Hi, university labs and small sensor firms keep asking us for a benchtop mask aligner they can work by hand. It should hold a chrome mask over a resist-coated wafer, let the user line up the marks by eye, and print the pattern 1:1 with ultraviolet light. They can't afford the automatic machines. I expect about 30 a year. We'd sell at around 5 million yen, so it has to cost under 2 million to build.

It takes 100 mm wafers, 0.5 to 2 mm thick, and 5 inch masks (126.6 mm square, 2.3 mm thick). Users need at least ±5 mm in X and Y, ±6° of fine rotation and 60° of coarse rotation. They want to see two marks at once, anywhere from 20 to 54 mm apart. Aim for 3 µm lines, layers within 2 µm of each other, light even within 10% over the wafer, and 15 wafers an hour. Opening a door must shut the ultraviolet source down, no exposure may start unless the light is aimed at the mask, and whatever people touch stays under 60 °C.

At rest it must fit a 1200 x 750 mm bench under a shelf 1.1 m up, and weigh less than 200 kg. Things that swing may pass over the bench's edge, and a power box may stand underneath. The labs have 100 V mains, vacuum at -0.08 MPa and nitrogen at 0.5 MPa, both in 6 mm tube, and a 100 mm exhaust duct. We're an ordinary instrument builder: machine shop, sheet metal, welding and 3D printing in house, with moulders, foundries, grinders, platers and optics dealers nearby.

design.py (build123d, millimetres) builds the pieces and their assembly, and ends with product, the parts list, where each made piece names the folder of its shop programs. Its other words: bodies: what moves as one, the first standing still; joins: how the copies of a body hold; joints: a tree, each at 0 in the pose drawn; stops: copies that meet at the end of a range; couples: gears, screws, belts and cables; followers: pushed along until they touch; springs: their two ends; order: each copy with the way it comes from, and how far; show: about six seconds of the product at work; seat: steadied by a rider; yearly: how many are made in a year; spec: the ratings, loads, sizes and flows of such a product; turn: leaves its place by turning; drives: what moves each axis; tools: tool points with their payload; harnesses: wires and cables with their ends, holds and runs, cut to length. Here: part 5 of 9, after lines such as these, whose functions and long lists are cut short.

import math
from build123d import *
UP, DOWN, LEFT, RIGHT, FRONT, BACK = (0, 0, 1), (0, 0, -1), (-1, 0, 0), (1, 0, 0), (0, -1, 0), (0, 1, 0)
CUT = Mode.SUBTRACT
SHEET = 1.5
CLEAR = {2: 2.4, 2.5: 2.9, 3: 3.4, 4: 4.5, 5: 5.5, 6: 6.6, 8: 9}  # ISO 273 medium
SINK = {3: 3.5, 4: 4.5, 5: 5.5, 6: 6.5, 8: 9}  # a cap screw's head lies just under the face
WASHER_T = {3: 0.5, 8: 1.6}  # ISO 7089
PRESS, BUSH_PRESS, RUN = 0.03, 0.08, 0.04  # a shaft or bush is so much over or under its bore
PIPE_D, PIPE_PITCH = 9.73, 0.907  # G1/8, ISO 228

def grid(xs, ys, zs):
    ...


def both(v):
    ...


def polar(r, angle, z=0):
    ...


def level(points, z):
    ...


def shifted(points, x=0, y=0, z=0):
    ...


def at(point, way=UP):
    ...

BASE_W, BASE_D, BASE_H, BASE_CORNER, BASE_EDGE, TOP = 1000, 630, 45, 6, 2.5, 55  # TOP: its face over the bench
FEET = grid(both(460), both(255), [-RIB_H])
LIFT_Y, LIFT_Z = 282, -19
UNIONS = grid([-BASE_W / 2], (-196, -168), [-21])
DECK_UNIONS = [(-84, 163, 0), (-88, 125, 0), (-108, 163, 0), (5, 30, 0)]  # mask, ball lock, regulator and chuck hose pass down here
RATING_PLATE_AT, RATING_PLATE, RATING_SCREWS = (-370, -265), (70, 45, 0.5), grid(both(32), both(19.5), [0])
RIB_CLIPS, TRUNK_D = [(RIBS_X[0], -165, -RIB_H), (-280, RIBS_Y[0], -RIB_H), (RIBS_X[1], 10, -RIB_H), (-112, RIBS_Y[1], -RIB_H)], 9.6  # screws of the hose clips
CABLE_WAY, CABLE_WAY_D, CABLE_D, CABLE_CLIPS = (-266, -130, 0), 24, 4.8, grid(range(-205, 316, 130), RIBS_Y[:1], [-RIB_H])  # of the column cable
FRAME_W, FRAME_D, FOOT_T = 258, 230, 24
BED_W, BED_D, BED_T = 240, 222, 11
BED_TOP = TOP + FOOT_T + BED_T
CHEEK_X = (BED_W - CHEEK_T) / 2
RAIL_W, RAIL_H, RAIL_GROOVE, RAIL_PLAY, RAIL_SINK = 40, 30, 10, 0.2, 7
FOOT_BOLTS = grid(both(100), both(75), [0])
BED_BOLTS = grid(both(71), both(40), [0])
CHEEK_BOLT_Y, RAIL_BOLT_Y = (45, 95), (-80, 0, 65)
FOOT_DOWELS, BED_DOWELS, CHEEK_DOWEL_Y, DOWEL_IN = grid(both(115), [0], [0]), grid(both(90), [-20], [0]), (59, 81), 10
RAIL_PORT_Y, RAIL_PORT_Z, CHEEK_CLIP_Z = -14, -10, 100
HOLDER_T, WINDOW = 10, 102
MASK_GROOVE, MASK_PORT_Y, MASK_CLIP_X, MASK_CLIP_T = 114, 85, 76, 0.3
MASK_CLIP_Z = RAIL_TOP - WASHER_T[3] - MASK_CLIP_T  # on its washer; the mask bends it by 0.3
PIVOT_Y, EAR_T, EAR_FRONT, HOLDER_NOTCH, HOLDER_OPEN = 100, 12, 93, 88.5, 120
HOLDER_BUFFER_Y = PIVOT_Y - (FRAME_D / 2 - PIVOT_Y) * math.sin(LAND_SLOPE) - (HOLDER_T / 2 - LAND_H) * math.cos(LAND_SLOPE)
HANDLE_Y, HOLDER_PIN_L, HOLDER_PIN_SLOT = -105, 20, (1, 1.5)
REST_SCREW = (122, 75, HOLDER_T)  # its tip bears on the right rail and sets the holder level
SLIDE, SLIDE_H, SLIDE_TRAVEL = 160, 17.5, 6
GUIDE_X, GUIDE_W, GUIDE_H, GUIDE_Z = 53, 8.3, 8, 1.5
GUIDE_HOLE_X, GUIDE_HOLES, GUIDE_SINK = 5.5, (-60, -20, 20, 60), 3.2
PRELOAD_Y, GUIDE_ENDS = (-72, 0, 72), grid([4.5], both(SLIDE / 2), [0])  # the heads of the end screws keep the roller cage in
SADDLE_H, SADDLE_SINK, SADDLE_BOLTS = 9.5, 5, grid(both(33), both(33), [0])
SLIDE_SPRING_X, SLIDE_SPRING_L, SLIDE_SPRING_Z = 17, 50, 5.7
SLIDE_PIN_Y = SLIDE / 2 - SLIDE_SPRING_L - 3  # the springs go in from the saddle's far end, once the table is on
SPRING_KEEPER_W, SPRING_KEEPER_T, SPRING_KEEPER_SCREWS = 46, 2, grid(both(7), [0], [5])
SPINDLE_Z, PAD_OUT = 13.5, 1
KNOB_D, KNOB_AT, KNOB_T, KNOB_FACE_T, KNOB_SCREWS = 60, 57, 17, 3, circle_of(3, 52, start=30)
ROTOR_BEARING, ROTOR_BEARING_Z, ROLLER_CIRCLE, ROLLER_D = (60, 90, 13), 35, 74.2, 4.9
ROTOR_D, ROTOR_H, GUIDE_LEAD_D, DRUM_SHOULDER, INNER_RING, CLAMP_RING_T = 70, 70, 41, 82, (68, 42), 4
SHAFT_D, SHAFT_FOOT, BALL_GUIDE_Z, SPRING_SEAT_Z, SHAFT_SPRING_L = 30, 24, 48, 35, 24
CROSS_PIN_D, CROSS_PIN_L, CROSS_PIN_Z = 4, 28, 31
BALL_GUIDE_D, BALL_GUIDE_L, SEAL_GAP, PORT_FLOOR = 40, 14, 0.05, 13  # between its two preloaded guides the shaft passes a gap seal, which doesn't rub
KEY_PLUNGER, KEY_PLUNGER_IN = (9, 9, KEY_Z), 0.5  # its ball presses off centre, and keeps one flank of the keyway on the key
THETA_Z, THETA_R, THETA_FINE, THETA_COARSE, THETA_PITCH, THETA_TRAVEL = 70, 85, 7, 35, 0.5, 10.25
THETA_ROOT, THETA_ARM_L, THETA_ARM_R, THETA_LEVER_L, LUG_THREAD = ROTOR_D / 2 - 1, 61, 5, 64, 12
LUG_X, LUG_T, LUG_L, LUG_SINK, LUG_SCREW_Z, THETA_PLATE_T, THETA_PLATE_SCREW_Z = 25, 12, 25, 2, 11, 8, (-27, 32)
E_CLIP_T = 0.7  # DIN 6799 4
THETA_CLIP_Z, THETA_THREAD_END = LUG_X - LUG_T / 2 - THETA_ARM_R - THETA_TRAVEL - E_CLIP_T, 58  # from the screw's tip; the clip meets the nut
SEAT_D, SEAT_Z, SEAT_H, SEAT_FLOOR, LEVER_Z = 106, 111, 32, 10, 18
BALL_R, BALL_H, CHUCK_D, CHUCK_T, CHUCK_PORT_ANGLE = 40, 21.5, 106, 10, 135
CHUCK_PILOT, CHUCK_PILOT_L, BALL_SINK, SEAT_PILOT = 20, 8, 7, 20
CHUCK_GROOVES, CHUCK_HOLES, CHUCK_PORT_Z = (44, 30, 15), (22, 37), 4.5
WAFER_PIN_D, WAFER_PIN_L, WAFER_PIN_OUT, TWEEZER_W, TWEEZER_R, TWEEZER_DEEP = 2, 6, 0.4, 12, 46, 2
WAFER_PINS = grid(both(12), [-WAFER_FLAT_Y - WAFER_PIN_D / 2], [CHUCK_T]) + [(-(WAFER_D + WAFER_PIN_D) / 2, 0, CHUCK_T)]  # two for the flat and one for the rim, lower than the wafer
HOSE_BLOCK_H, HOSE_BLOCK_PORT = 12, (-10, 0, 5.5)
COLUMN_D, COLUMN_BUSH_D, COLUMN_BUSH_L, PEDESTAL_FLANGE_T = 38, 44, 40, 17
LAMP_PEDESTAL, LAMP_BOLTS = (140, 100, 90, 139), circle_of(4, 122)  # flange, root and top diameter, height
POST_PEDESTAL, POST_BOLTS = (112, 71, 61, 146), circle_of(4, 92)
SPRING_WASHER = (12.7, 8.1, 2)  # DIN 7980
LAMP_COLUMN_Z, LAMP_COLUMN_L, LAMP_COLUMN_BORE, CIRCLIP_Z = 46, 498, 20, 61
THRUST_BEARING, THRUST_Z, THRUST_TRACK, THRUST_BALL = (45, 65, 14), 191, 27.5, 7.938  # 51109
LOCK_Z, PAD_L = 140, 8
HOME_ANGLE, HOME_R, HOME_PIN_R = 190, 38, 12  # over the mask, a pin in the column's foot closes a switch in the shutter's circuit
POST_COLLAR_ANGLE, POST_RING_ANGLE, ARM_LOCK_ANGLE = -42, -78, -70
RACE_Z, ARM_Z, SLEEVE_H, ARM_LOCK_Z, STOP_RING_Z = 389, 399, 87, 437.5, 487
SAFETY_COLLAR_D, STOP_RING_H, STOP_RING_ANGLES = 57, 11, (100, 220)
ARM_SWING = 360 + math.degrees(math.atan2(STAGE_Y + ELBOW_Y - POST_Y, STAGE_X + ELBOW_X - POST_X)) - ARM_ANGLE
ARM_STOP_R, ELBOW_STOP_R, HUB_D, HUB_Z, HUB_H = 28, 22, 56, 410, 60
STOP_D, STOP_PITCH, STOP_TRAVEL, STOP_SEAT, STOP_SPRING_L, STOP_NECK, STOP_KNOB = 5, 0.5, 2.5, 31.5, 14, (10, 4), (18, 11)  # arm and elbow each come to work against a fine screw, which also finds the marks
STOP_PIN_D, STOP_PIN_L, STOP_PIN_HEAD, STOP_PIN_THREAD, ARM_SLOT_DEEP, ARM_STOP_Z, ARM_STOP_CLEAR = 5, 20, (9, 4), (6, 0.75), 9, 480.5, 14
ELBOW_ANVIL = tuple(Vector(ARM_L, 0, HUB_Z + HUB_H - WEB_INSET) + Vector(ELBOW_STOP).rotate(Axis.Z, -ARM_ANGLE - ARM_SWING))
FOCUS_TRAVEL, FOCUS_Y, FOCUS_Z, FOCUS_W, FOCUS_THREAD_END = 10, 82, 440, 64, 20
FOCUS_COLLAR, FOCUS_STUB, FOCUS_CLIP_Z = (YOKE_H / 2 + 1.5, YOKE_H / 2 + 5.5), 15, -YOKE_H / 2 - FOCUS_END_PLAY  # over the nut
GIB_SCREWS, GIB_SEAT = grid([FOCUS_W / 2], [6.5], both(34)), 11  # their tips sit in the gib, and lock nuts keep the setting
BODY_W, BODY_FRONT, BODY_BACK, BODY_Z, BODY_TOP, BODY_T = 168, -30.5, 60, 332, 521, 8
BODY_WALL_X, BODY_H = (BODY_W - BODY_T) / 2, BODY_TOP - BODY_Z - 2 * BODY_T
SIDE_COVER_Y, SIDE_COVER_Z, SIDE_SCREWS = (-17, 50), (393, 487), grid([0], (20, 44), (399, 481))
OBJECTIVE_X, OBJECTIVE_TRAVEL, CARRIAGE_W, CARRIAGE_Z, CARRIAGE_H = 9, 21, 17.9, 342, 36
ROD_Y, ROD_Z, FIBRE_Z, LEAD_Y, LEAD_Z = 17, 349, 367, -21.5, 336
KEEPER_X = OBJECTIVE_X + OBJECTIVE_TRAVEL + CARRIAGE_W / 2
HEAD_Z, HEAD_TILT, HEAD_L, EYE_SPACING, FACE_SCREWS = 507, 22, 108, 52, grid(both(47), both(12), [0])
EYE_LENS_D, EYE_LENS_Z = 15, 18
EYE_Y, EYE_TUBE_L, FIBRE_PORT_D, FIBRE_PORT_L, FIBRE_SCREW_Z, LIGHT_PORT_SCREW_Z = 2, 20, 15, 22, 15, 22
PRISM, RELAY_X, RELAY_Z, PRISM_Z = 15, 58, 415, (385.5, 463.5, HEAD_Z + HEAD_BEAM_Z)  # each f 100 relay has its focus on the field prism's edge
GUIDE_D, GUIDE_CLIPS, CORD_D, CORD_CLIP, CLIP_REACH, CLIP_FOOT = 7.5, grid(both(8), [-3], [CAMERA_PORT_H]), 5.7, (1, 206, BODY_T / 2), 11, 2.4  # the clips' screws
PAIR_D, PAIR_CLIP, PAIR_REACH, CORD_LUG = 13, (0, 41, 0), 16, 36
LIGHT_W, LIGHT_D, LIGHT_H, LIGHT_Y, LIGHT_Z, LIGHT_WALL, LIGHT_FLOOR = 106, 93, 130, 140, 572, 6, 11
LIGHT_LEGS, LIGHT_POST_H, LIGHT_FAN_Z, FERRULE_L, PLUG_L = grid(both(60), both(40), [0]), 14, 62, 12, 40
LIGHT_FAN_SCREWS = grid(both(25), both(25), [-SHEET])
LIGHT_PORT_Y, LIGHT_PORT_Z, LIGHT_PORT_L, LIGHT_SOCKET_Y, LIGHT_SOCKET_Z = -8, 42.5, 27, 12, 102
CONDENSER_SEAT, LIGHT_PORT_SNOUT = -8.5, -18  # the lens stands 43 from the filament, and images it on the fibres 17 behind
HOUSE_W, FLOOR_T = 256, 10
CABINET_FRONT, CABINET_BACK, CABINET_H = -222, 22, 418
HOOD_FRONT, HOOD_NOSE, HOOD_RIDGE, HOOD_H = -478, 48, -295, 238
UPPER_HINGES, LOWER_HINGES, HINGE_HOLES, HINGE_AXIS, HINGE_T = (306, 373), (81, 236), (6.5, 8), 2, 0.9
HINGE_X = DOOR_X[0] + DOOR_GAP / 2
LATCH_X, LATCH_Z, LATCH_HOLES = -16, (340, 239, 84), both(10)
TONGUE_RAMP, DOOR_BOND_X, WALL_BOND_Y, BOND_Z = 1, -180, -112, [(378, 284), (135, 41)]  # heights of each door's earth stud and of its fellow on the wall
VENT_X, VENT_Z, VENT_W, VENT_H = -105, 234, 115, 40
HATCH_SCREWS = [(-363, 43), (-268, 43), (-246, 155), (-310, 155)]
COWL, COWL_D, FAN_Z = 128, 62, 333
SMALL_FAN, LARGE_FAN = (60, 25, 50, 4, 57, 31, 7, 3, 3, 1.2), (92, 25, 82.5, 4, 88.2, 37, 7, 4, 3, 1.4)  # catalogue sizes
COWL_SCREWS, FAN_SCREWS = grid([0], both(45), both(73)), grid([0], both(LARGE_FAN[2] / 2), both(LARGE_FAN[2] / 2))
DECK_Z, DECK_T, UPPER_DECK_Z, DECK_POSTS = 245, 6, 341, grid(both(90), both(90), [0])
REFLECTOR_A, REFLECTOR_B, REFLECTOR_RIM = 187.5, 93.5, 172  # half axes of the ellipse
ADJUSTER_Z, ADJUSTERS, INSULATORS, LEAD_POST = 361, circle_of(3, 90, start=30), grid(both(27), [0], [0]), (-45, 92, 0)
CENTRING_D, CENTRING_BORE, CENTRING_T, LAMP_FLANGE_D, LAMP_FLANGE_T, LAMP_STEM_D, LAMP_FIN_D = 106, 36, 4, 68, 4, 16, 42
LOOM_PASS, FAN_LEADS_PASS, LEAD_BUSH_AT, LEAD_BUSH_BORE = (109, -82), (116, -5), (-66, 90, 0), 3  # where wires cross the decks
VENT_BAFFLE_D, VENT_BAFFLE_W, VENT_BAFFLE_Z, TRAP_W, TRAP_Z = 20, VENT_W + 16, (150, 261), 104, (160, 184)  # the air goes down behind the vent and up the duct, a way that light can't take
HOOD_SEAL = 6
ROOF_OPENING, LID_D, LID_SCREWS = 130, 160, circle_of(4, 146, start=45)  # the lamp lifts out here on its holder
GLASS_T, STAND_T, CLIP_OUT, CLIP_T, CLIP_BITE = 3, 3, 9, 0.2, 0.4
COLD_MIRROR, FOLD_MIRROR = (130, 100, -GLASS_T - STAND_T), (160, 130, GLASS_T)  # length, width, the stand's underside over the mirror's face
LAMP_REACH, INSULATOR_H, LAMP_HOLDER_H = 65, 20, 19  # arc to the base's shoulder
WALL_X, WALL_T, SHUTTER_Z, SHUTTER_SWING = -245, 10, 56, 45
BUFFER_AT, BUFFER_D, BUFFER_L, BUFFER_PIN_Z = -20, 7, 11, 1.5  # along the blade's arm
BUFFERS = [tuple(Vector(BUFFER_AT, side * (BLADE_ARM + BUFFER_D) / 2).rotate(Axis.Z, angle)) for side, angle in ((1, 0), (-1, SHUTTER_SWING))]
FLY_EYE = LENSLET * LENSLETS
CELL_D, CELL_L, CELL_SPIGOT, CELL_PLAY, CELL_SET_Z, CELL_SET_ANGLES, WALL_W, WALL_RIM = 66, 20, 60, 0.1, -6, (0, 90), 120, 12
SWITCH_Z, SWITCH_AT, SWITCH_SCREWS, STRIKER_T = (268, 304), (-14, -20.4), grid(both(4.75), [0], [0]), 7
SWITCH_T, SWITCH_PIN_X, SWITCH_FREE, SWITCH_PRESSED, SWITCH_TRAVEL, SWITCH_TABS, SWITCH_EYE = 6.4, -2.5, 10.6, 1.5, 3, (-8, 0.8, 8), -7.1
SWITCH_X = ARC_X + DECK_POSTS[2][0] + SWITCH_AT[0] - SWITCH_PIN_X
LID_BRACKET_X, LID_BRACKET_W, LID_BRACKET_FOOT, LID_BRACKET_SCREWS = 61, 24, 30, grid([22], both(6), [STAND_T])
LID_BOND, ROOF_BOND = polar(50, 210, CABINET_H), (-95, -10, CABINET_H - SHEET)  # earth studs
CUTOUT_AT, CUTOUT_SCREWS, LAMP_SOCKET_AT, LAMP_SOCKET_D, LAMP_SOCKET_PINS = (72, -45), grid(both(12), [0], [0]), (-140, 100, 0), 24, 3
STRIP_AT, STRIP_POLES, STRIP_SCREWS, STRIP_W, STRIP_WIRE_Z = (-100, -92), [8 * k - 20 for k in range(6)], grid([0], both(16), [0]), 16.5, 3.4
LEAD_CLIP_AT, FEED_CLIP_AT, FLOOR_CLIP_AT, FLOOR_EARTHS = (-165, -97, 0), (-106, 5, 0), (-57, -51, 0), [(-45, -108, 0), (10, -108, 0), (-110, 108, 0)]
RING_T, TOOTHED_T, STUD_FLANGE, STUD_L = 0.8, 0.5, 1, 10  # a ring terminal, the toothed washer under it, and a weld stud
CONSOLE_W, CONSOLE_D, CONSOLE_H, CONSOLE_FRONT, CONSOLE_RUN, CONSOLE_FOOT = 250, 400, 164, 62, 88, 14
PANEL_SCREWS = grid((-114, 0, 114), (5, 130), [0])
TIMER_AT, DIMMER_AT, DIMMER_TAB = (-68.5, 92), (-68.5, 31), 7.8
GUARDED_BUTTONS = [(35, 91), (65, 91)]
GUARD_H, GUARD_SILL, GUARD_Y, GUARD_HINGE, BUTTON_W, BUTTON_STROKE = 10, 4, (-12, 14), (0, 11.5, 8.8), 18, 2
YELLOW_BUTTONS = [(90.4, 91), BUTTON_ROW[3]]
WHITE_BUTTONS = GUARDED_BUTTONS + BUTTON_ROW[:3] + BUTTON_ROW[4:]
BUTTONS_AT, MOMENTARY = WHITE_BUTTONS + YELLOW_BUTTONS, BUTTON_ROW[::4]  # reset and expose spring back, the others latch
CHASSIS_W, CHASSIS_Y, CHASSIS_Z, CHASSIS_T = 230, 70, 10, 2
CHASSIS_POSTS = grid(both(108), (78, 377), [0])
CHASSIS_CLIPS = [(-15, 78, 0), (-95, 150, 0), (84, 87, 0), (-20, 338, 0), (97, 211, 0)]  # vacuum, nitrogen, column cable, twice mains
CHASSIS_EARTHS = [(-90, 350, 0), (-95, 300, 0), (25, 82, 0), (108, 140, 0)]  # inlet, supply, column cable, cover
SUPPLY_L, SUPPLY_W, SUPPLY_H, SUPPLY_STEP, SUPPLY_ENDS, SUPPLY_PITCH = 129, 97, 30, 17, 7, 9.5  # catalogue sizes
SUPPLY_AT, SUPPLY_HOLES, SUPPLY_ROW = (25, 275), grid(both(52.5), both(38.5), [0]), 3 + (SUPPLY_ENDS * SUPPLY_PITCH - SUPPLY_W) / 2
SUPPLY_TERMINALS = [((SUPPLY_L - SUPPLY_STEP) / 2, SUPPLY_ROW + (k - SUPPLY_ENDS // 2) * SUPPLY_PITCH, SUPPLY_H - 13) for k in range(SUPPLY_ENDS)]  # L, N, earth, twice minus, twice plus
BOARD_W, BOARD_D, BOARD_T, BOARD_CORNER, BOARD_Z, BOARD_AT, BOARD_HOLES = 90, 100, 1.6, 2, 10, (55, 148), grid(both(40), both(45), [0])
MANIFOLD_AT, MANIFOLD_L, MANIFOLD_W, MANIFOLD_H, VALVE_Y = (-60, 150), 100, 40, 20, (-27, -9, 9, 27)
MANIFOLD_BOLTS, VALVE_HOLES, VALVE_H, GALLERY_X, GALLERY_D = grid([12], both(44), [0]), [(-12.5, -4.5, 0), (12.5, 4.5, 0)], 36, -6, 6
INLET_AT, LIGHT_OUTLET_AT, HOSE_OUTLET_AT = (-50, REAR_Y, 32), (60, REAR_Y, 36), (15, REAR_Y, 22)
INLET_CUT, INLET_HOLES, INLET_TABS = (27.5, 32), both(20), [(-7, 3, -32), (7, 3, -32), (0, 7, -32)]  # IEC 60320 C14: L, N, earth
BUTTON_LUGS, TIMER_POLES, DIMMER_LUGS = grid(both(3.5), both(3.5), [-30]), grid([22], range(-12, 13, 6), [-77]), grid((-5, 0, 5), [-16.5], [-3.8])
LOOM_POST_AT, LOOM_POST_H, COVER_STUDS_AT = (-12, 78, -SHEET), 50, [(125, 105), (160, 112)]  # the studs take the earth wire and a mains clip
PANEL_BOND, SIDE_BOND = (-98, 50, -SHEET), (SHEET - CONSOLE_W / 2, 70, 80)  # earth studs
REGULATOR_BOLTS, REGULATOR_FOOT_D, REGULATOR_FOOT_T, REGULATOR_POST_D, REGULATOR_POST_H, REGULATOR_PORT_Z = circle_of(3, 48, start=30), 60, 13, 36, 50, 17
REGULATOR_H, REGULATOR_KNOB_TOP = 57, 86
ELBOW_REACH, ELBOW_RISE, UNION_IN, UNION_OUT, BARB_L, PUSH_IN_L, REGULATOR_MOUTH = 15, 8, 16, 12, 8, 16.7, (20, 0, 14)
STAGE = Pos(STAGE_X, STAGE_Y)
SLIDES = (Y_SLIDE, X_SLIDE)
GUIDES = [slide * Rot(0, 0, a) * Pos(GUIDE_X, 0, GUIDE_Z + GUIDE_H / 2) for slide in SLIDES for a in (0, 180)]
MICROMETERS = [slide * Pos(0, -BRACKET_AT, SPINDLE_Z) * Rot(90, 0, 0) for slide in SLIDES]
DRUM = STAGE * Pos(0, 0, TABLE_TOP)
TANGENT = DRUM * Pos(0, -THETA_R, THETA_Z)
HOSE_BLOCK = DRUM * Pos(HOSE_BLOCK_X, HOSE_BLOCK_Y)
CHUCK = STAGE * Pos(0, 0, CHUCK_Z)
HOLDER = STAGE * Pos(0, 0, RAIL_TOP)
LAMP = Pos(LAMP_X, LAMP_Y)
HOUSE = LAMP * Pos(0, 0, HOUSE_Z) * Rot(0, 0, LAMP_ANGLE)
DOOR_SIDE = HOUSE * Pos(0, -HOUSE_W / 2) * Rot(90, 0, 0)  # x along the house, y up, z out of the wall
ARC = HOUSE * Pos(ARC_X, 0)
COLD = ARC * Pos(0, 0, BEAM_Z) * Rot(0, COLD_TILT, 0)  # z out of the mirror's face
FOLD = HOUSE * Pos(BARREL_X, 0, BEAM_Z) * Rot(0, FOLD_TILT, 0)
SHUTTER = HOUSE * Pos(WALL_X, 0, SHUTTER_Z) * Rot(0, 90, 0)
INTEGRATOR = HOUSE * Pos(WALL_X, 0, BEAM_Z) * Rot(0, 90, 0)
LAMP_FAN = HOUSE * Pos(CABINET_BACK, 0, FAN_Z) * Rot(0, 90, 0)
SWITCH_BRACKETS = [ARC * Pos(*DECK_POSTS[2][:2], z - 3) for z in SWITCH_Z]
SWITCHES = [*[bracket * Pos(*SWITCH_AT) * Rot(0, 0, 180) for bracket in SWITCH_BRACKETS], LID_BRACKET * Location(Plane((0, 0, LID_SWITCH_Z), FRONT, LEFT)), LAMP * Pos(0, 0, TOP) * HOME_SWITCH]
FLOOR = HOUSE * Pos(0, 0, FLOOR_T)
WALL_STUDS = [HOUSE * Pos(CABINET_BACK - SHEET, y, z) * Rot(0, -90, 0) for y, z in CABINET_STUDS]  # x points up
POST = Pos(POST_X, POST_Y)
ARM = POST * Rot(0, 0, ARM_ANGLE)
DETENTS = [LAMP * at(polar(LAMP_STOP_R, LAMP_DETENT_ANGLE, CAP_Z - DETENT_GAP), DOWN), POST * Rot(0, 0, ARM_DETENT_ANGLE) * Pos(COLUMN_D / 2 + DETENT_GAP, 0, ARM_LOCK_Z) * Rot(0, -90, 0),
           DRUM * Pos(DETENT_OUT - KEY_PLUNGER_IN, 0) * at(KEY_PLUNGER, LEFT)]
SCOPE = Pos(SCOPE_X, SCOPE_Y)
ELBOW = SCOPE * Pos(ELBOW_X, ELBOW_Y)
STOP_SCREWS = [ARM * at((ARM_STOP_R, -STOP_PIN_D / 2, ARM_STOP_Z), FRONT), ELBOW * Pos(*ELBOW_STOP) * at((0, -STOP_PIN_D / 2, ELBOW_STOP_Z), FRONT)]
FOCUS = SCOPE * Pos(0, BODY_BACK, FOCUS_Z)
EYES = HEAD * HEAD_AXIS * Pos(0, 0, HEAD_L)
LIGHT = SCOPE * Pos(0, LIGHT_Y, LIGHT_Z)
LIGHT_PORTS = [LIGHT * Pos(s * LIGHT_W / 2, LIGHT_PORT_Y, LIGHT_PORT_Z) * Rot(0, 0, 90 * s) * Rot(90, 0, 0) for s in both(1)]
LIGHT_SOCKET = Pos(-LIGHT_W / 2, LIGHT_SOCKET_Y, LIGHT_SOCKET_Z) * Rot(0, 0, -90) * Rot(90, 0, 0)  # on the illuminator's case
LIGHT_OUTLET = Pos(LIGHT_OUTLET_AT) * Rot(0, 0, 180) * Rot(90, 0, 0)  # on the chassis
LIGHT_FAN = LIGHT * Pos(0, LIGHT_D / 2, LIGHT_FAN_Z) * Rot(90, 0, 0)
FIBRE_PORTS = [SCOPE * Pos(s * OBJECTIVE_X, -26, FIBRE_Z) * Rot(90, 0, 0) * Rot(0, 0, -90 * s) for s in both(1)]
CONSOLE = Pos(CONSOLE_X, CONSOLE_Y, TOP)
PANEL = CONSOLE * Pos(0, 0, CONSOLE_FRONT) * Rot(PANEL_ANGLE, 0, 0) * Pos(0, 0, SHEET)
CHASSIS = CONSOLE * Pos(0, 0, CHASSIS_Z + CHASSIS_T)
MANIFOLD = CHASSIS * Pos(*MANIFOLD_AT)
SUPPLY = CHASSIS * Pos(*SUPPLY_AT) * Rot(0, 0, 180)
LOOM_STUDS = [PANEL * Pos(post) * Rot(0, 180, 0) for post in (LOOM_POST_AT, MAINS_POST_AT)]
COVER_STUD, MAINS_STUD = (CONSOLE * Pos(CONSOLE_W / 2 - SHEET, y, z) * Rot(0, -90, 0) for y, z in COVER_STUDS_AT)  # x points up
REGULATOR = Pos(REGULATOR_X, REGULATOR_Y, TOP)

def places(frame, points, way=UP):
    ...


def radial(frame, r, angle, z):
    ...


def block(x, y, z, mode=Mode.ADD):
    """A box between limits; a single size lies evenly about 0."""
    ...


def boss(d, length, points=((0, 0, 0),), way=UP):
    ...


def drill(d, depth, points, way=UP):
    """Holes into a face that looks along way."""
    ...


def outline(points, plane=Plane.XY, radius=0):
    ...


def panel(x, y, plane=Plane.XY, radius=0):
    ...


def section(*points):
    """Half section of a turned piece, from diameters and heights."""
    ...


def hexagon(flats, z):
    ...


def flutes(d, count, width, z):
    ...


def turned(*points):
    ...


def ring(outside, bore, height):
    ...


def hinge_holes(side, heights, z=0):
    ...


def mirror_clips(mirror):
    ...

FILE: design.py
def make_cutout_bracket():
    half = [(8.6, 1.5), (8.8, 0.1), (16, 0.1), (16, 0.7), (9.25, 0.7), (9.05, 2.1)]
    with BuildPart() as bracket:
        extrude(outline(half + [(-x, z) for x, z in half[::-1]], Plane.XZ), 15, both=True)
        with BuildSketch():
            with BuildSketch(mode=Mode.PRIVATE) as rounds:
                Circle(10.1)
                with Locations(*CUTOUT_SCREWS):
                    Circle(4)
            make_hull(rounds.sketch.edges())
        extrude(amount=5, mode=Mode.INTERSECT)
        drill(15.2, 3, [(0, 0, 3)])
        drill(CLEAR[3], 3, level(CUTOUT_SCREWS, 3))
    return bracket.part


def make_cutout_tabs():
    with BuildPart() as tabs:
        for side in both(1):
            block((side * 1.4, side * 6.4), 6.3, (11, 11.8))
            block((side * 5.6, side * 6.4), 6.3, (11, 20))
            boss(3, 1.5, [(side * 3.4, 0, 11)])
        drill(1.8, 14, [(7, 0, 16)], RIGHT)
        chamfer(tabs.edges().group_by(Axis.Z)[-1].filter_by(Axis.X), 1)
    return tabs.part


def make_terminal_strip():
    screws = grid(both(4.2), STRIP_POLES, [0])
    with BuildPart() as strip:
        block(5.1, 45, (0, 2.5))
        for y in STRIP_POLES:
            block(STRIP_W, (y - 3.5, y + 3.5), (0, 6.4))
        boss(6.1, 13, screws)
        drill(4.5, 1.5, level(screws, 13))
        drill(2.7, 13, level(STRIP_SCREWS, 13))
        drill(2.8, STRIP_W, grid([STRIP_W / 2], STRIP_POLES, [STRIP_WIRE_Z]), RIGHT)
    return strip.part


def make_grommet(bore, wall, lip=12):
    with BuildPart() as grommet:
        revolve(section((bore, -wall - 1.8), (lip, -wall - 1.8), (lip, -wall), (8, -wall), (8, 0), (12, 0), (12, 1.8), (bore, 1.8)), Axis.Z)
        rims = grommet.edges().filter_by(GeomType.CIRCLE).group_by(Axis.Z)
        fillet(rims[0] + rims[-1], 0.7)
    return grommet.part


def make_hood_seal():
    """One strip inside the hood's rear edge, as it lies squeezed against the cabinet."""
    width, top = HOUSE_W - 2 * SHEET, HOOD_H - SHEET
    with BuildPart() as seal:
        extrude(panel(width, (FLOOR_T, top), Plane.YZ) - panel(width - 2 * HOOD_SEAL, (0, top - HOOD_SEAL), Plane.YZ), 1 - HOOD_SEAL)
    return seal.part


def make_weld_stud():
    return turned((0, 0), (5.5, 0), (5.5, STUD_FLANGE), (4, STUD_FLANGE), (4, STUD_L - 0.4), (3.2, STUD_L), (0, STUD_L))


def make_toothed_washer():
    with BuildPart() as washer:
        add(ring(8, 4.3, TOOTHED_T))
        with PolarLocations(4, 8):
            Box(2, 1, 2 * TOOTHED_T, mode=CUT)
    return washer.part


def make_spring_washer():
    with BuildPart() as washer:
        add(ring(*SPRING_WASHER))
        block((0, SPRING_WASHER[0]), 0.8, (0, SPRING_WASHER[2]), CUT)
    return washer.part


def make_spacer_post():
    with BuildPart() as post:
        extrude(hexagon(7, 0), LOOM_POST_H)
        for z, way in ((0, DOWN), (LOOM_POST_H, UP)):
            drill(4, 12, [(0, 0, z)], way)
    return post.part


def make_cable_clip(d, reach=CLIP_REACH):
    middle = d / 2 + 1.2
    with BuildPart() as clip:
        extrude(panel(10, (0, reach + 5), radius=1), CLIP_FOOT)
        boss(2 * middle, 10, [(-5, 0, middle + 0.05)], RIGHT)
        drill(d, 10, [(5, 0, middle)], RIGHT)
        drill(4.4, CLIP_FOOT, [(0, reach, CLIP_FOOT)])
    return clip.part


def make_timer():
    with BuildPart() as timer:
        extrude(panel(48, 48, radius=1.5), 6)
        block(44.8, 44.8, (-72, 0))
        block(46, (3, 23), (5, 6), CUT)
        block((-18, 14), (-19, -2), (5.2, 6), CUT)
        with Locations((-2, -10.5, 6)), GridLocations(6.4, 1, 4, 1):
            Box(4, 5, 3)
            with Locations((0, -5.5), (0, 5.5)):
                Box(3, 2, 3)
        boss(3.5, 1.5, [(18.5, -4, 6)])
        block((10, 22), 32, (-82, -72))  # terminals
        drill(2.6, 8, TIMER_POLES, RIGHT)
    return timer.part


def make_timer_clip():
    with BuildPart() as clip:
        extrude(panel(51, 51, radius=2) - panel(44.8, 44.8), -10)
    return clip.part


def make_button_body(lugs=BUTTON_LUGS):
    with BuildPart() as body:
        block(BUTTON_W, BUTTON_W, (0, 5))
        boss(16, 24, way=DOWN)
        block(15.2, 15.2, (1, 5), CUT)
        with Locations(*shifted(lugs, z=3)):
            Box(2.8, 0.5, 6)
    return body.part


def make_button_cap():
    with BuildPart() as cap:
        block(15.1, 15.1, (3, 7.5))
        chamfer(cap.edges().group_by(Axis.Z)[-1], 0.6)
        block(5, (3.5, 5.5), (7.2, 7.5), CUT)  # lamp window
    return cap.part


def make_button_guard():
    with BuildPart() as guard:
        extrude(panel(24, GUARD_Y, radius=1.5), GUARD_H)
        block(BUTTON_W, BUTTON_W, (0, GUARD_H), CUT)
        block(BUTTON_W, GUARD_Y, (GUARD_SILL, GUARD_H), CUT)
        boss(1.2, BUTTON_W, shifted([GUARD_HINGE], -BUTTON_W / 2), RIGHT)
    return guard.part


def make_guard_lid():
    wide, (_, y, z) = BUTTON_W - 0.1, GUARD_HINGE
    with BuildPart() as lid:
        block(wide, (GUARD_Y[0], y), (z, GUARD_H))
        block(wide, (GUARD_Y[0], GUARD_Y[0] + 1.2), (GUARD_SILL, GUARD_H))
        boss(3, wide, shifted([GUARD_HINGE], -wide / 2), RIGHT)
        drill(1.26, wide, shifted([GUARD_HINGE], wide / 2), RIGHT)
    return lid.part


def make_dimmer():
    with BuildPart() as body:
        revolve(section((0, -8.5), (16.5, -8.5), (16.5, 0), (7, 0), (7, 6.7), (6.4, 7), (6.12, 7), (6.12, -1.5), (0, -1.5)), Axis.Z)
        fillet(body.edges().filter_by(GeomType.CIRCLE).sort_by(Axis.Z)[0], 0.8)
        block(14, (-12.5, 0), (-3.3, -1.9))
        for x, y, z in DIMMER_LUGS:
            block((x - 1.1, x + 1.1), (y - 1, 0), (z, z + 0.5))
        drill(1.2, 0.5, DIMMER_LUGS, DOWN)
        block((DIMMER_TAB - 0.45, DIMMER_TAB + 0.45), 2.4, (-0.5, 1.5))
    return body.part


def make_dimmer_shaft():
    with BuildPart() as shaft:
        revolve(section((0, -1.4), (6, -1.4), (6, 14.5), (5, 15), (0, 15)), Axis.Z)
        block(1, 10, (8, 15), CUT)
        with Locations((0, 0, 11.5)), PolarLocations(3, 18, 10):
            Box(0.5, 0.4, 7, mode=CUT)
    return shaft.part


def make_dimmer_nut():
    with BuildPart() as nut:
        boss(11.6, 0.5, [(0, 0, 2)])
        extrude(hexagon(10, 2.5), 2)
        drill(7.06, 5, [(0, 0, 5)])
    return nut.part


def make_dimmer_knob():
    with BuildPart() as knob:
        revolve(section((13, 0), (30, 0), (30, 2), (28, 3), (26, 15), (24, 16), (0, 16), (0, 13), (6 - 2 * PRESS, 13), (6 - 2 * PRESS, 5.5), (13, 5.5)), Axis.Z)
        flutes(27, 12, 4, (3.5, 16))
        block(1.2, (7, 13), (15.5, 16), CUT)
    return knob.part


def make_power_supply():
    edge, end = SUPPLY_L / 2 - SUPPLY_STEP, SUPPLY_L / 2 - 2
    barriers = [SUPPLY_ROW + (k - SUPPLY_ENDS / 2) * SUPPLY_PITCH for k in range(SUPPLY_ENDS + 1)]
    with BuildPart() as supply:
        block((-SUPPLY_L / 2, edge), SUPPLY_W, (0, SUPPLY_H))
        block(SUPPLY_L, SUPPLY_W, (0, 1.5))
        block((edge, end), (barriers[0], barriers[-1]), (0, SUPPLY_H - 13))
        for y in barriers:
            block((edge, end), (y - 0.75, y + 0.75), (0, SUPPLY_H - 5))
        boss(0.7 * SUPPLY_PITCH, 2.5, SUPPLY_TERMINALS)
        with Locations(*shifted(SUPPLY_TERMINALS, z=2.5)):
            Box(0.6 * SUPPLY_PITCH, 1, 1.6, mode=CUT)
        boss(5, 4, [(edge, SUPPLY_W / 2 - 5, SUPPLY_H / 2)], RIGHT)  # trims the output voltage
        with Locations((-SUPPLY_STEP / 2, 0, SUPPLY_H)), GridLocations(8, 8, 12, 10):
            Cylinder(2.5, 2, mode=CUT)
        drill(3, 2, SUPPLY_HOLES, DOWN)
    return supply.part


def make_terminal_cover():
    half, top = (SUPPLY_ENDS * SUPPLY_PITCH + 1.5) / 2, SUPPLY_H - 0.5
    with BuildPart() as cover:
        for length, depth in ((SUPPLY_STEP - 0.3, 1.2), (1.2, 7)):
            block((SUPPLY_L / 2 - length, SUPPLY_L / 2), (SUPPLY_ROW - half, SUPPLY_ROW + half), (top - depth, top))
    return cover.part


def make_valve():
    with BuildPart() as valve:
        block(32, 15, (0, 11))
        block(18, 15, (11, VALVE_H))
        drill(5, 6, [(0, 0, VALVE_H)])  # port 3, to which the line is open at rest
        drill(2.7, 11, level(VALVE_HOLES, 11))
        drill(2.5, 5, grid((GALLERY_X, 0), [0], [0]), DOWN)
    return valve.part


def make_mains_inlet():
    with BuildPart() as inlet:
        with BuildSketch():
            RectangleRounded(31, 36, 2)
            with Locations(*grid(INLET_HOLES, [0], [0])):
                Circle(5)
            make_hull()
        extrude(amount=3)
        extrude(panel(INLET_CUT[0] - 0.4, INLET_CUT[1] - 0.4, radius=2.3), -24)
        extrude(outline([(-12.3, -3.3), (12.3, -3.3), (12.3, 8.3), (7.3, 13.3), (-7.3, 13.3), (-12.3, 8.3)], Plane.XY.offset(3)), -16.5, mode=CUT)
        for x, y, tip in INLET_TABS:
            block((x - 1, x + 1), (y - 2, y + 2), (-14, 1.5))
            block((x - 0.4, x + 0.4), (y - 2.4, y + 2.4), (tip, -24))
        drill(CLEAR[3], 3, grid(INLET_HOLES, [0], [3]))
        extrude(Pos(0, -10.2, 3) * (panel(24, 8) - panel(23, 7)), -1.5, mode=CUT)  # fuse drawer
    return inlet.part


def make_regulator():
    with BuildPart() as body:
        extrude(panel(40, 36, radius=5), 32)
        revolve(section((0, 32), (34, 32), (30, REGULATOR_H), (20, REGULATOR_H), (20, REGULATOR_H + 20), (0, REGULATOR_H + 20)), Axis.Z)
        block((-26, -14), 14, (34, 52))
        boss(38, 14, [(0, -18, REGULATOR_PORT_Z)], FRONT)  # gauge
        drill(34, 1.5, [(0, -32, REGULATOR_PORT_Z)], FRONT)
        drill(8, 9, [(0, 0, 0)], DOWN)
        for side in both(1):
            boss(17, 10, [(side * 20, 0, REGULATOR_PORT_Z)], (side, 0, 0))
            drill(PIPE_D, 9, [(side * 30, 0, REGULATOR_PORT_Z)], (side, 0, 0))
    return body.part


def make_regulator_knob():
    with BuildPart() as knob:
        revolve(section((0, REGULATOR_H), (26, REGULATOR_H), (26, REGULATOR_KNOB_TOP - 2), (23, REGULATOR_KNOB_TOP), (0, REGULATOR_KNOB_TOP)), Axis.Z)
        drill(20 + RUN, 20.5, [(0, 0, REGULATOR_H)], DOWN)
        flutes(26, 16, 2.5, (REGULATOR_H + 7, REGULATOR_KNOB_TOP))
    return knob.part


def make_regulator_elbow():
    with BuildPart() as elbow:
        revolve(section((0, -6), (PIPE_D, -6), (PIPE_D, 0), (12, 0), (12, 19), (8, 21), (0, 21)), Axis.Z)
        extrude(hexagon(13, 0), 4)
        boss(10, 20, [(0, 0, 14)], RIGHT)
        drill(5, 23, [(0, 0, -6)], DOWN)
        drill(4, 20, [REGULATOR_MOUTH], RIGHT)
    return elbow.part


# Places of repeated pieces
def on_slides(points, way=UP):
    return [place for slide in SLIDES for place in places(slide, points, way)]


def clips(frame, screws, turns, flip=0, reach=CLIP_REACH):
    return [frame * Pos(screw) * Rot(flip, 0, turn) * Pos(0, -reach) for screw, turn in zip(screws, turns)]


def clip_seats(frames, reach=CLIP_REACH):
    return [frame * Pos(0, reach, CLIP_FOOT) for frame in frames]


def raised(frames, by):
    return [frame * Pos(0, 0, by) for frame in frames]


def mirrored(frame, points, inward=False):
    """Points on the right face, and their twins on the left."""
    return [frame * at((side * x, y, z), (-side if inward else side, 0, 0)) for side in both(1) for x, y, z in points]


COLUMN_R, BODY_FOOT, BRIDGE_Z = (COLUMN_D - RUN) / 2, BODY_Z + BODY_T, CARRIAGE_Z + CARRIAGE_H
ROOF_Z = GUIDE_Z + GUIDE_H + 0.5
BUTTONS = places(PANEL, level(BUTTONS_AT, 0))
BONDS = [stud for door, wall in BOND_Z for stud in (DOOR_SIDE * at((DOOR_BOND_X, door, -SHEET), DOWN), HOUSE * at((CABINET_FRONT + SHEET, WALL_BOND_Y, wall), RIGHT))]
BONDS += [PANEL * at(PANEL_BOND, DOWN), CONSOLE * at(SIDE_BOND, RIGHT), *places(ARC, [LID_BOND, ROOF_BOND], DOWN)]
PLACES = {
    "Rubber foot": places(Pos(0, 0, TOP), FEET),
    "Lifting cap": mirrored(Pos(0, 0, TOP), grid([BASE_W / 2], both(LIFT_Y), [LIFT_Z])),
    "Supply union": places(Pos(0, 0, TOP), UNIONS, LEFT),
    "Deck union": places(Pos(0, 0, TOP), DECK_UNIONS),
    "Cheek": places(STAGE, grid(both(CHEEK_X), [0], [BED_TOP])),
    "Frame dowel": places(STAGE, level(FOOT_DOWELS, TOP + DOWEL_IN), DOWN) + places(STAGE, level(BED_DOWELS, TOP + FOOT_T - DOWEL_IN)) + places(STAGE, grid(both(CHEEK_X), CHEEK_DOWEL_Y, [BED_TOP + DOWEL_IN]), DOWN),
    "Saddle": SLIDES,
    **dict.fromkeys(("Fixed guide", "Moving guide"), GUIDES),
    "Slide spring": on_slides(grid(both(SLIDE_SPRING_X), [SLIDE_PIN_Y + 3], [SLIDE_SPRING_Z]), BACK),
    "Spring post": on_slides(grid(both(SLIDE_SPRING_X), [SLIDE_PIN_Y], [ROOF_Z - 8])),
    "Spring keeper": on_slides([(0, SLIDE / 2, 0)]),
    "Slide stop pin": on_slides([(0, 0, ROOF_Z - 8)]),
    "Anvil pin": on_slides([(0, -SLIDE / 2 - PAD_OUT, SPINDLE_Z)], BACK),
    **dict.fromkeys(("Slide micrometer", "Slide spindle"), MICROMETERS),
    "Slide knob": [m * Pos(0, 0, KNOB_AT) for m in MICROMETERS],
    "Spinner knob": [m * Pos(0, 0, KNOB_AT + KNOB_T) for m in MICROMETERS],
    "Ball guide": [DRUM * at((0, 0, BALL_GUIDE_Z + BALL_GUIDE_L), DOWN), DRUM * Pos(0, 0, ROTOR_BEARING_Z + ROTOR_H - BALL_GUIDE_L)],
    "Wafer pin": places(CHUCK, shifted(WAFER_PINS, z=WAFER_PIN_OUT - WAFER_PIN_L)),
    "Theta lug": places(TANGENT, grid(both(LUG_X), [0], [0])),
    "Hose barb": [radial(CHUCK, CHUCK_D / 2, CHUCK_PORT_ANGLE, CHUCK_PORT_Z), HOSE_BLOCK * Pos(0, 0, HOSE_BLOCK_H), HOSE_BLOCK * at(HOSE_BLOCK_PORT, LEFT)],
    "Hose elbow": [DRUM * Pos(0, -THETA_ROOT - THETA_ARM_L, THETA_Z) * Rot(90, 0, 0) * Rot(0, 0, 210), HOLDER * Pos(0, MASK_PORT_Y, HOLDER_T) * Rot(0, 0, 150), HOLDER * Pos(-FRAME_W / 2, RAIL_PORT_Y, RAIL_PORT_Z) * Rot(0, -90, 0) * Rot(0, 0, 90),
                   MANIFOLD * Pos(0, VALVE_Y[1], MANIFOLD_H + VALVE_H) * Rot(0, 0, -45)],
    "Hose branch": places(Pos(0, 0, TOP + UNION_OUT), DECK_UNIONS[3:]),
    "Cross pin": [DRUM * at((-CROSS_PIN_L / 2, 0, CROSS_PIN_Z), RIGHT), radial(LAMP, HOME_PIN_R, HOME_ANGLE, TOP - SWITCH_T / 2)],
    "Arm stop pin": places(ARM, [polar(ARM_STOP_R, ARM_SWING, STOP_RING_Z + STOP_RING_H - STOP_PIN_L), *shifted([ELBOW_ANVIL], z=-STOP_PIN_L / 2)]),
    "Stop screw": STOP_SCREWS,
    "Stop spring": raised(STOP_SCREWS, STOP_SEAT),
    "Wave washer": [DRUM * Pos(0, 0, SEAT_Z + SEAT_FLOOR), ELBOW * Pos(0, 0, HUB_Z - 1)],
    "Retaining clip": [TANGENT * at((-THETA_ARM_R - THETA_CLIP_Z, 0, 0), LEFT), SCOPE * Pos(0, FOCUS_Y, FOCUS_Z + FOCUS_CLIP_Z - E_CLIP_T)],
    "Holder pin": mirrored(HOLDER, [(FRAME_W / 2 - EAR_T - 0.05, PIVOT_Y, HOLDER_T / 2), (FRAME_W / 2, HANDLE_Y, HOLDER_T / 2)]),
    "Holder buffer": places(HOLDER, grid(both(101), [HOLDER_BUFFER_Y], [-5])),
    "Mask clip": [STAGE * Rot(0, 0, a) * Pos(MASK_CLIP_X, 0, MASK_CLIP_Z) for a in (0, 180)],
    "Small washer": places(STAGE, grid(both(MASK_CLIP_X), [0], [MASK_CLIP_Z + MASK_CLIP_T])) + places(SUPPLY, level(SUPPLY_HOLES, -CHASSIS_T), DOWN),
    "Pedestal washer": places(LAMP, level(LAMP_BOLTS, TOP + PEDESTAL_FLANGE_T)) + places(POST, level(POST_BOLTS, TOP + PEDESTAL_FLANGE_T)),
    "Spring washer": [p for frame, bolts in ((LAMP, LAMP_BOLTS), (POST, POST_BOLTS)) for p in places(frame, level(bolts, TOP + PEDESTAL_FLANGE_T + WASHER_T[8]))],
    "Column bush": places(LAMP, grid([0], [0], (CIRCLIP_Z + 2, THRUST_Z - COLUMN_BUSH_L))) + places(POST, grid([0], [0], (RACE_Z + 0.5, ARM_Z + SLEEVE_H - COLUMN_BUSH_L))),
    "Lock pad": [radial(LAMP, COLUMN_R, 0, LOCK_Z), radial(POST, COLUMN_R, ARM_LOCK_ANGLE, ARM_LOCK_Z)],
    "Detent sleeve": DETENTS,
    "Detent ball": DETENTS[:2] + raised(DETENTS[2:], -KEY_PLUNGER_IN),
    "Elbow bush": places(ELBOW, grid([0], [0], (HUB_Z, HUB_Z + HUB_H - 25))),
    "Side cover": places(SCOPE, grid(both((BODY_W + SHEET) / 2), [0], [SIDE_COVER_Z[0]])),
    "Guide rod": places(SCOPE, grid([-BODY_WALL_X], both(ROD_Y), [ROD_Z]), RIGHT),
    "Objective carriage": places(SCOPE, grid(both(OBJECTIVE_X), [0], [CARRIAGE_Z])),
    "Beam splitter": places(SCOPE, grid(both(OBJECTIVE_X), [0], [FIBRE_Z + 5])),
    "Carriage prism": [SCOPE * Rot(0, 0, a) * Pos(OBJECTIVE_X, 0, PRISM_Z[0]) for a in (180, 0)],
    "Relay prism": [SCOPE * Rot(0, 0, a) * place for a in (180, 0) for place in (Pos(RELAY_X, 0, PRISM_Z[0]) * Rot(0, 180, 0), Pos(RELAY_X, 0, PRISM_Z[1]) * Rot(0, 0, 180))],
    "Relay lens holder": places(SCOPE, grid(both(RELAY_X), [0], [RELAY_Z])),
    "Relay lens": places(SCOPE, grid(both(RELAY_X), [0], [RELAY_Z])),
    "Spacing screw": mirrored(SCOPE, [(0, LEAD_Y, LEAD_Z)]),
    "Spacing washer": mirrored(SCOPE, [(BODY_W / 2, LEAD_Y, LEAD_Z)]),
    "Screw keeper": [SCOPE * Pos(side * KEEPER_X, LEAD_Y, BODY_Z) * Rot(0, 0, 90 - 90 * side) for side in both(1)],

    "Fibre port": FIBRE_PORTS,
    "Light port": LIGHT_PORTS,
    "Condenser lens": raised(LIGHT_PORTS, CONDENSER_SEAT - 3),
    "Yellow filter": raised(LIGHT_PORTS, LIGHT_PORT_SNOUT),
    "Fibre ferrule": raised(FIBRE_PORTS, FIBRE_PORT_L) + raised(LIGHT_PORTS, LIGHT_PORT_L),
    "Ferrule screw": [radial(port, 14, 90, FIBRE_SCREW_Z) for port in FIBRE_PORTS] + [radial(port, 14, 90, LIGHT_PORT_SCREW_Z) for port in LIGHT_PORTS],
    "Eyepiece": places(EYES, grid(both(EYE_SPACING / 2), [EYE_Y], [EYE_TUBE_L])),
    "Eye lens": places(EYES, grid(both(EYE_SPACING / 2), [EYE_Y], [EYE_TUBE_L + EYE_LENS_Z])),
    "Guide clip": clips(SCOPE * Pos(0, 0, BODY_TOP), GUIDE_CLIPS, (0, 180)),
    "Cord clip": clips(SCOPE * Pos(0, 0, BODY_TOP - BODY_T), [CORD_CLIP], [-90], -90),
    "Guide pair clip": clips(LIGHT, [PAIR_CLIP], [0], 180, PAIR_REACH),
    "Cable clip": clips(CHASSIS, CHASSIS_CLIPS[2:3], [-20]) + clips(Pos(0, 0, TOP), CABLE_CLIPS, (180, 180, 180, 180, 165), 180) + clips(FLOOR, [FLOOR_CLIP_AT], [50]),
    "Mains clip": clips(CHASSIS, CHASSIS_CLIPS[3:], (180, 90)) + clips(MAINS_STUD, [(0, 0, STUD_FLANGE)], [-45]) + clips(LOOM_STUDS[1], [(0, 0, STUD_FLANGE + LOOM_POST_H)], [0]),
    "Loom post": raised(LOOM_STUDS, STUD_FLANGE),
    "Loom clip": clips(LOOM_STUDS[0], [(0, 0, STUD_FLANGE + LOOM_POST_H)], [0]),
    "Lead clip": clips(FLOOR, [LEAD_CLIP_AT], [0]) + [clip for stud in WALL_STUDS[:2] for clip in clips(stud, [(0, 0, STUD_FLANGE)], [180])] + clips(FLOOR, [FEED_CLIP_AT], [60]),
    "Adjuster nut": places(HOLDER, [REST_SCREW]) + places(FOCUS, GIB_SCREWS, RIGHT),
    "Weld stud": [*WALL_STUDS, COVER_STUD, MAINS_STUD, *LOOM_STUDS, *BONDS],
    "Stud nut": (raised(WALL_STUDS[:2], STUD_FLANGE + CLIP_FOOT) + raised([WALL_STUDS[2], COVER_STUD], STUD_FLANGE + TOOTHED_T + RING_T) + raised([MAINS_STUD], STUD_FLANGE + CLIP_FOOT)
                 + raised(BONDS, STUD_FLANGE + TOOTHED_T + RING_T)),
    "Toothed washer": places(CHASSIS, CHASSIS_EARTHS) + places(FLOOR, FLOOR_EARTHS) + raised([WALL_STUDS[2], COVER_STUD, *BONDS], STUD_FLANGE),
    "Baffle spacer": places(HOUSE, shifted(FAN_SCREWS, CABINET_BACK - SHEET, 0, FAN_Z), LEFT),
    "Hose clip": clips(CHASSIS, CHASSIS_CLIPS[:1], [90]) + clips(Pos(0, 0, TOP), RIB_CLIPS, (-15, -55, -45, -20), 180),
    "Cheek clip": clips(STAGE * Pos(-CHEEK_X, 0, BED_TOP), [(0, BED_D / 2, CHEEK_CLIP_Z)], [90], -90),
    "Supply clip": clips(CHASSIS, CHASSIS_CLIPS[1:2], [-90]),
    "Illuminator post": places(SCOPE, shifted(LIGHT_LEGS, 0, LIGHT_Y, BODY_TOP)),
    "Illuminator damper": places(SCOPE, shifted(LIGHT_LEGS, 0, LIGHT_Y, BODY_TOP + LIGHT_POST_H)),
    "Glass clip": [COLD * c for c in mirror_clips(COLD_MIRROR)] + [FOLD * c for c in mirror_clips(FOLD_MIRROR)] + [ARC * Rot(0, 0, 90 * k) * Pos(-REFLECTOR_RIM / 2 - CLIP_OUT, 0, DECK_Z + DECK_T) for k in range(4)],
    "Lower post": places(ARC, level(DECK_POSTS, FLOOR_T)),
    "Cell pad": [INTEGRATOR * Rot(0, 0, angle) * Pos(FLY_EYE / 2, 0, (WALL_T - CELL_L) / 2) * Rot(0, 90, 0) for angle in CELL_SET_ANGLES],
    "Stop plate": [INTEGRATOR * Pos(0, 0, WALL_T), INTEGRATOR * at((0, 0, -CELL_L), DOWN)],
    "Buffer pin": places(SHUTTER, level(BUFFERS, BUFFER_PIN_Z)),
    "Shutter buffer": places(SHUTTER, level(BUFFERS, WALL_T)),
    "Upper post": places(ARC, level(DECK_POSTS, DECK_Z + DECK_T)),
    "Centring spring": places(ARC, level(ADJUSTERS, UPPER_DECK_Z + DECK_T)),
    "Centring screw": places(ARC, level(ADJUSTERS, ADJUSTER_Z + CENTRING_T)),
    "Insulator": places(ARC, level(INSULATORS, ADJUSTER_Z + CENTRING_T) + level([LEAD_POST], DECK_Z - INSULATOR_H)),
    "Switch bracket": SWITCH_BRACKETS,
    **dict.fromkeys(("Door switch", "Switch terminals"), SWITCHES),
    "Switch plunger": [switch * Pos(0, -SWITCH_PRESSED) for switch in SWITCHES],
    "Door striker": places(DOOR_SIDE, grid([SWITCH_X], SWITCH_Z, [-SHEET])) + [ARC * Pos(LID_BRACKET_X - SWITCH_T / 2, -SWITCH_PIN_X, CABINET_H)],
    "Baffle lid": places(DOOR_SIDE, grid([VENT_X], (VENT_BAFFLE_Z[1], VENT_BAFFLE_Z[0] - SHEET), [-SHEET])),
    "Lead bush": [ARC * Pos(LEAD_BUSH_AT) * Pos(0, 0, z + DECK_T) for z in (DECK_Z, UPPER_DECK_Z)],
    **dict.fromkeys(("Hinge fixed leaf", "Hinge moving leaf"), places(DOOR_SIDE, grid([HINGE_X], UPPER_HINGES + LOWER_HINGES, [0]))),
    **dict.fromkeys(("Latch body", "Latch knob"), places(DOOR_SIDE, grid([LATCH_X], LATCH_Z, [0]))),
    "Latch tongue": places(DOOR_SIDE, grid([LATCH_X], LATCH_Z, [-2 * SHEET])),
    "Cowl side": places(LAMP_FAN, grid([0], both((COWL - SHEET) / 2), [0])),
    "Fan nut": places(LIGHT_FAN, level(LIGHT_FAN_SCREWS, SMALL_FAN[3])) + places(HOUSE, shifted(FAN_SCREWS, CABINET_BACK + LARGE_FAN[3], 0, FAN_Z), RIGHT),
    "Console side": places(CONSOLE, grid(both((CONSOLE_W - SHEET) / 2), [0], [0])),
    "Clinch nut": (places(PANEL, level(PANEL_SCREWS, -2 * SHEET), DOWN) + places(DOOR_SIDE, level(HATCH_SCREWS, -SHEET), DOWN)
                   + places(HOUSE, shifted(COWL_SCREWS, CABINET_BACK - SHEET, 0, FAN_Z), LEFT) + places(ARC, level(LID_SCREWS, CABINET_H - SHEET), DOWN)),
    "Hinge lock nut": [place * Rot(0, 0, 90) for hinges in (UPPER_HINGES, LOWER_HINGES) for side in both(1) for place in places(DOOR_SIDE, hinge_holes(side, hinges, -SHEET), DOWN)],
    "Chuck seal": [CHUCK * at((0, 0, BALL_SINK - BALL_H), DOWN)],
    "Button body": places(PANEL, level([p for p in BUTTONS_AT[1:] if p not in MOMENTARY], 0)),
    "White button": places(PANEL, level([p for p in WHITE_BUTTONS[1:] if p not in MOMENTARY], 0)),
    **dict.fromkeys(("Momentary body", "Momentary button"), places(PANEL, level(MOMENTARY, 0))),
    "Yellow button": places(PANEL, level(YELLOW_BUTTONS, 0)),
    "Button nut": places(PANEL, level(BUTTONS_AT, -SHEET), DOWN),
    **dict.fromkeys(("Button guard", "Guard lid"), places(PANEL, level(GUARDED_BUTTONS, 0))),
    "Chassis standoff": places(CONSOLE, CHASSIS_POSTS),
    "Board standoff": places(CHASSIS, shifted(BOARD_HOLES, *BOARD_AT)),
    "Valve": places(MANIFOLD, grid([0], VALVE_Y, [MANIFOLD_H])),
    "Valve fitting": places(MANIFOLD, grid([MANIFOLD_W / 2], VALVE_Y, [MANIFOLD_H / 2]), RIGHT),
    "Supply fitting": [MANIFOLD * at((GALLERY_X, side * MANIFOLD_L / 2, MANIFOLD_H / 2), (0, side, 0)) for side in both(1)],
    "Outlet union": places(CHASSIS, [HOSE_OUTLET_AT], BACK),
    "Union nut": places(CHASSIS, shifted([HOSE_OUTLET_AT], y=-CHASSIS_T), FRONT),
    "Round socket": [LIGHT * LIGHT_SOCKET, CHASSIS * LIGHT_OUTLET],
    "Round plug": [LIGHT * LIGHT_SOCKET, CHASSIS * LIGHT_OUTLET],
    "Regulator elbow": [REGULATOR * Pos(side * 30, 0, REGULATOR_POST_H + REGULATOR_PORT_Z) * Rot(0, 90 * side, 0) * Rot(0, 0, 90) for side in both(1)],
}
PLACES["Slide micrometer"] = [MICROMETERS[0] * Rot(0, 0, 150), MICROMETERS[1]]
CLIP_SEATS = {"hose": clip_seats(PLACES["Supply clip"] + PLACES["Hose clip"] + PLACES["Cheek clip"]),
              "scope": clip_seats(PLACES["Guide clip"] + PLACES["Cord clip"]) + clip_seats(PLACES["Guide pair clip"], PAIR_REACH),
              "lead": clip_seats(PLACES["Lead clip"][::3]), "cable": clip_seats(PLACES["Cable clip"]), "loom": clip_seats(PLACES["Loom clip"] + PLACES["Mains clip"][3:])}

CAP, PAN, BUTTON, SET, DOG = "ISO4762", "ISO7045", "ISO7380", "ISO4026", "ISO4028"
SCREWS = {
    "Rating plate screw": (PAN, 2, 4, places(Pos(*RATING_PLATE_AT, TOP + RATING_PLATE[2]), RATING_SCREWS)),
    "Clip screw": (PAN, 4, 8, [seat for seats in CLIP_SEATS.values() for seat in seats]),
    "Foot bolt": (CAP, 8, 30, places(STAGE, level(FOOT_BOLTS, TOP + FOOT_T - SINK[8]))),
    "Stage bolt": (CAP, 6, 16, places(STAGE, grid(both(CHEEK_X), CHEEK_BOLT_Y, [BED_TOP - BED_T + SINK[6]]), DOWN) + places(STAGE, level(BED_BOLTS, BED_TOP - SINK[6]))),
    "Rail bolt": (CAP, 6, 25, places(HOLDER, grid(both(CHEEK_X), RAIL_BOLT_Y, [-RAIL_SINK]))),
    "Slide screw": (CAP, 4, 10, on_slides(level(SADDLE_BOLTS, SADDLE_H - SADDLE_SINK)) + on_slides(grid(both(GUIDE_X + GUIDE_HOLE_X), GUIDE_HOLES, [SLIDE_H - SINK[4]]))),
    "Guide screw": (CAP, 3, 12, on_slides(grid(both(GUIDE_X - GUIDE_HOLE_X), GUIDE_HOLES, [GUIDE_Z + GUIDE_H - GUIDE_SINK]))),
    "Guide end screw": (BUTTON, 3, 5, [guide * at(end, way) for guide in GUIDES for end, way in zip(GUIDE_ENDS, (FRONT, BACK))]),
    "Spring keeper screw": (BUTTON, 3, 8, on_slides(shifted(SPRING_KEEPER_SCREWS, y=SLIDE / 2 + SPRING_KEEPER_T), BACK)),
    "Preload screw": (SET, 4, 16, [p for slide, side in zip(SLIDES, both(1)) for p in places(slide, grid([side * (GUIDE_X + 25)], PRELOAD_Y, [GUIDE_Z + GUIDE_H / 2]), (side, 0, 0))]),
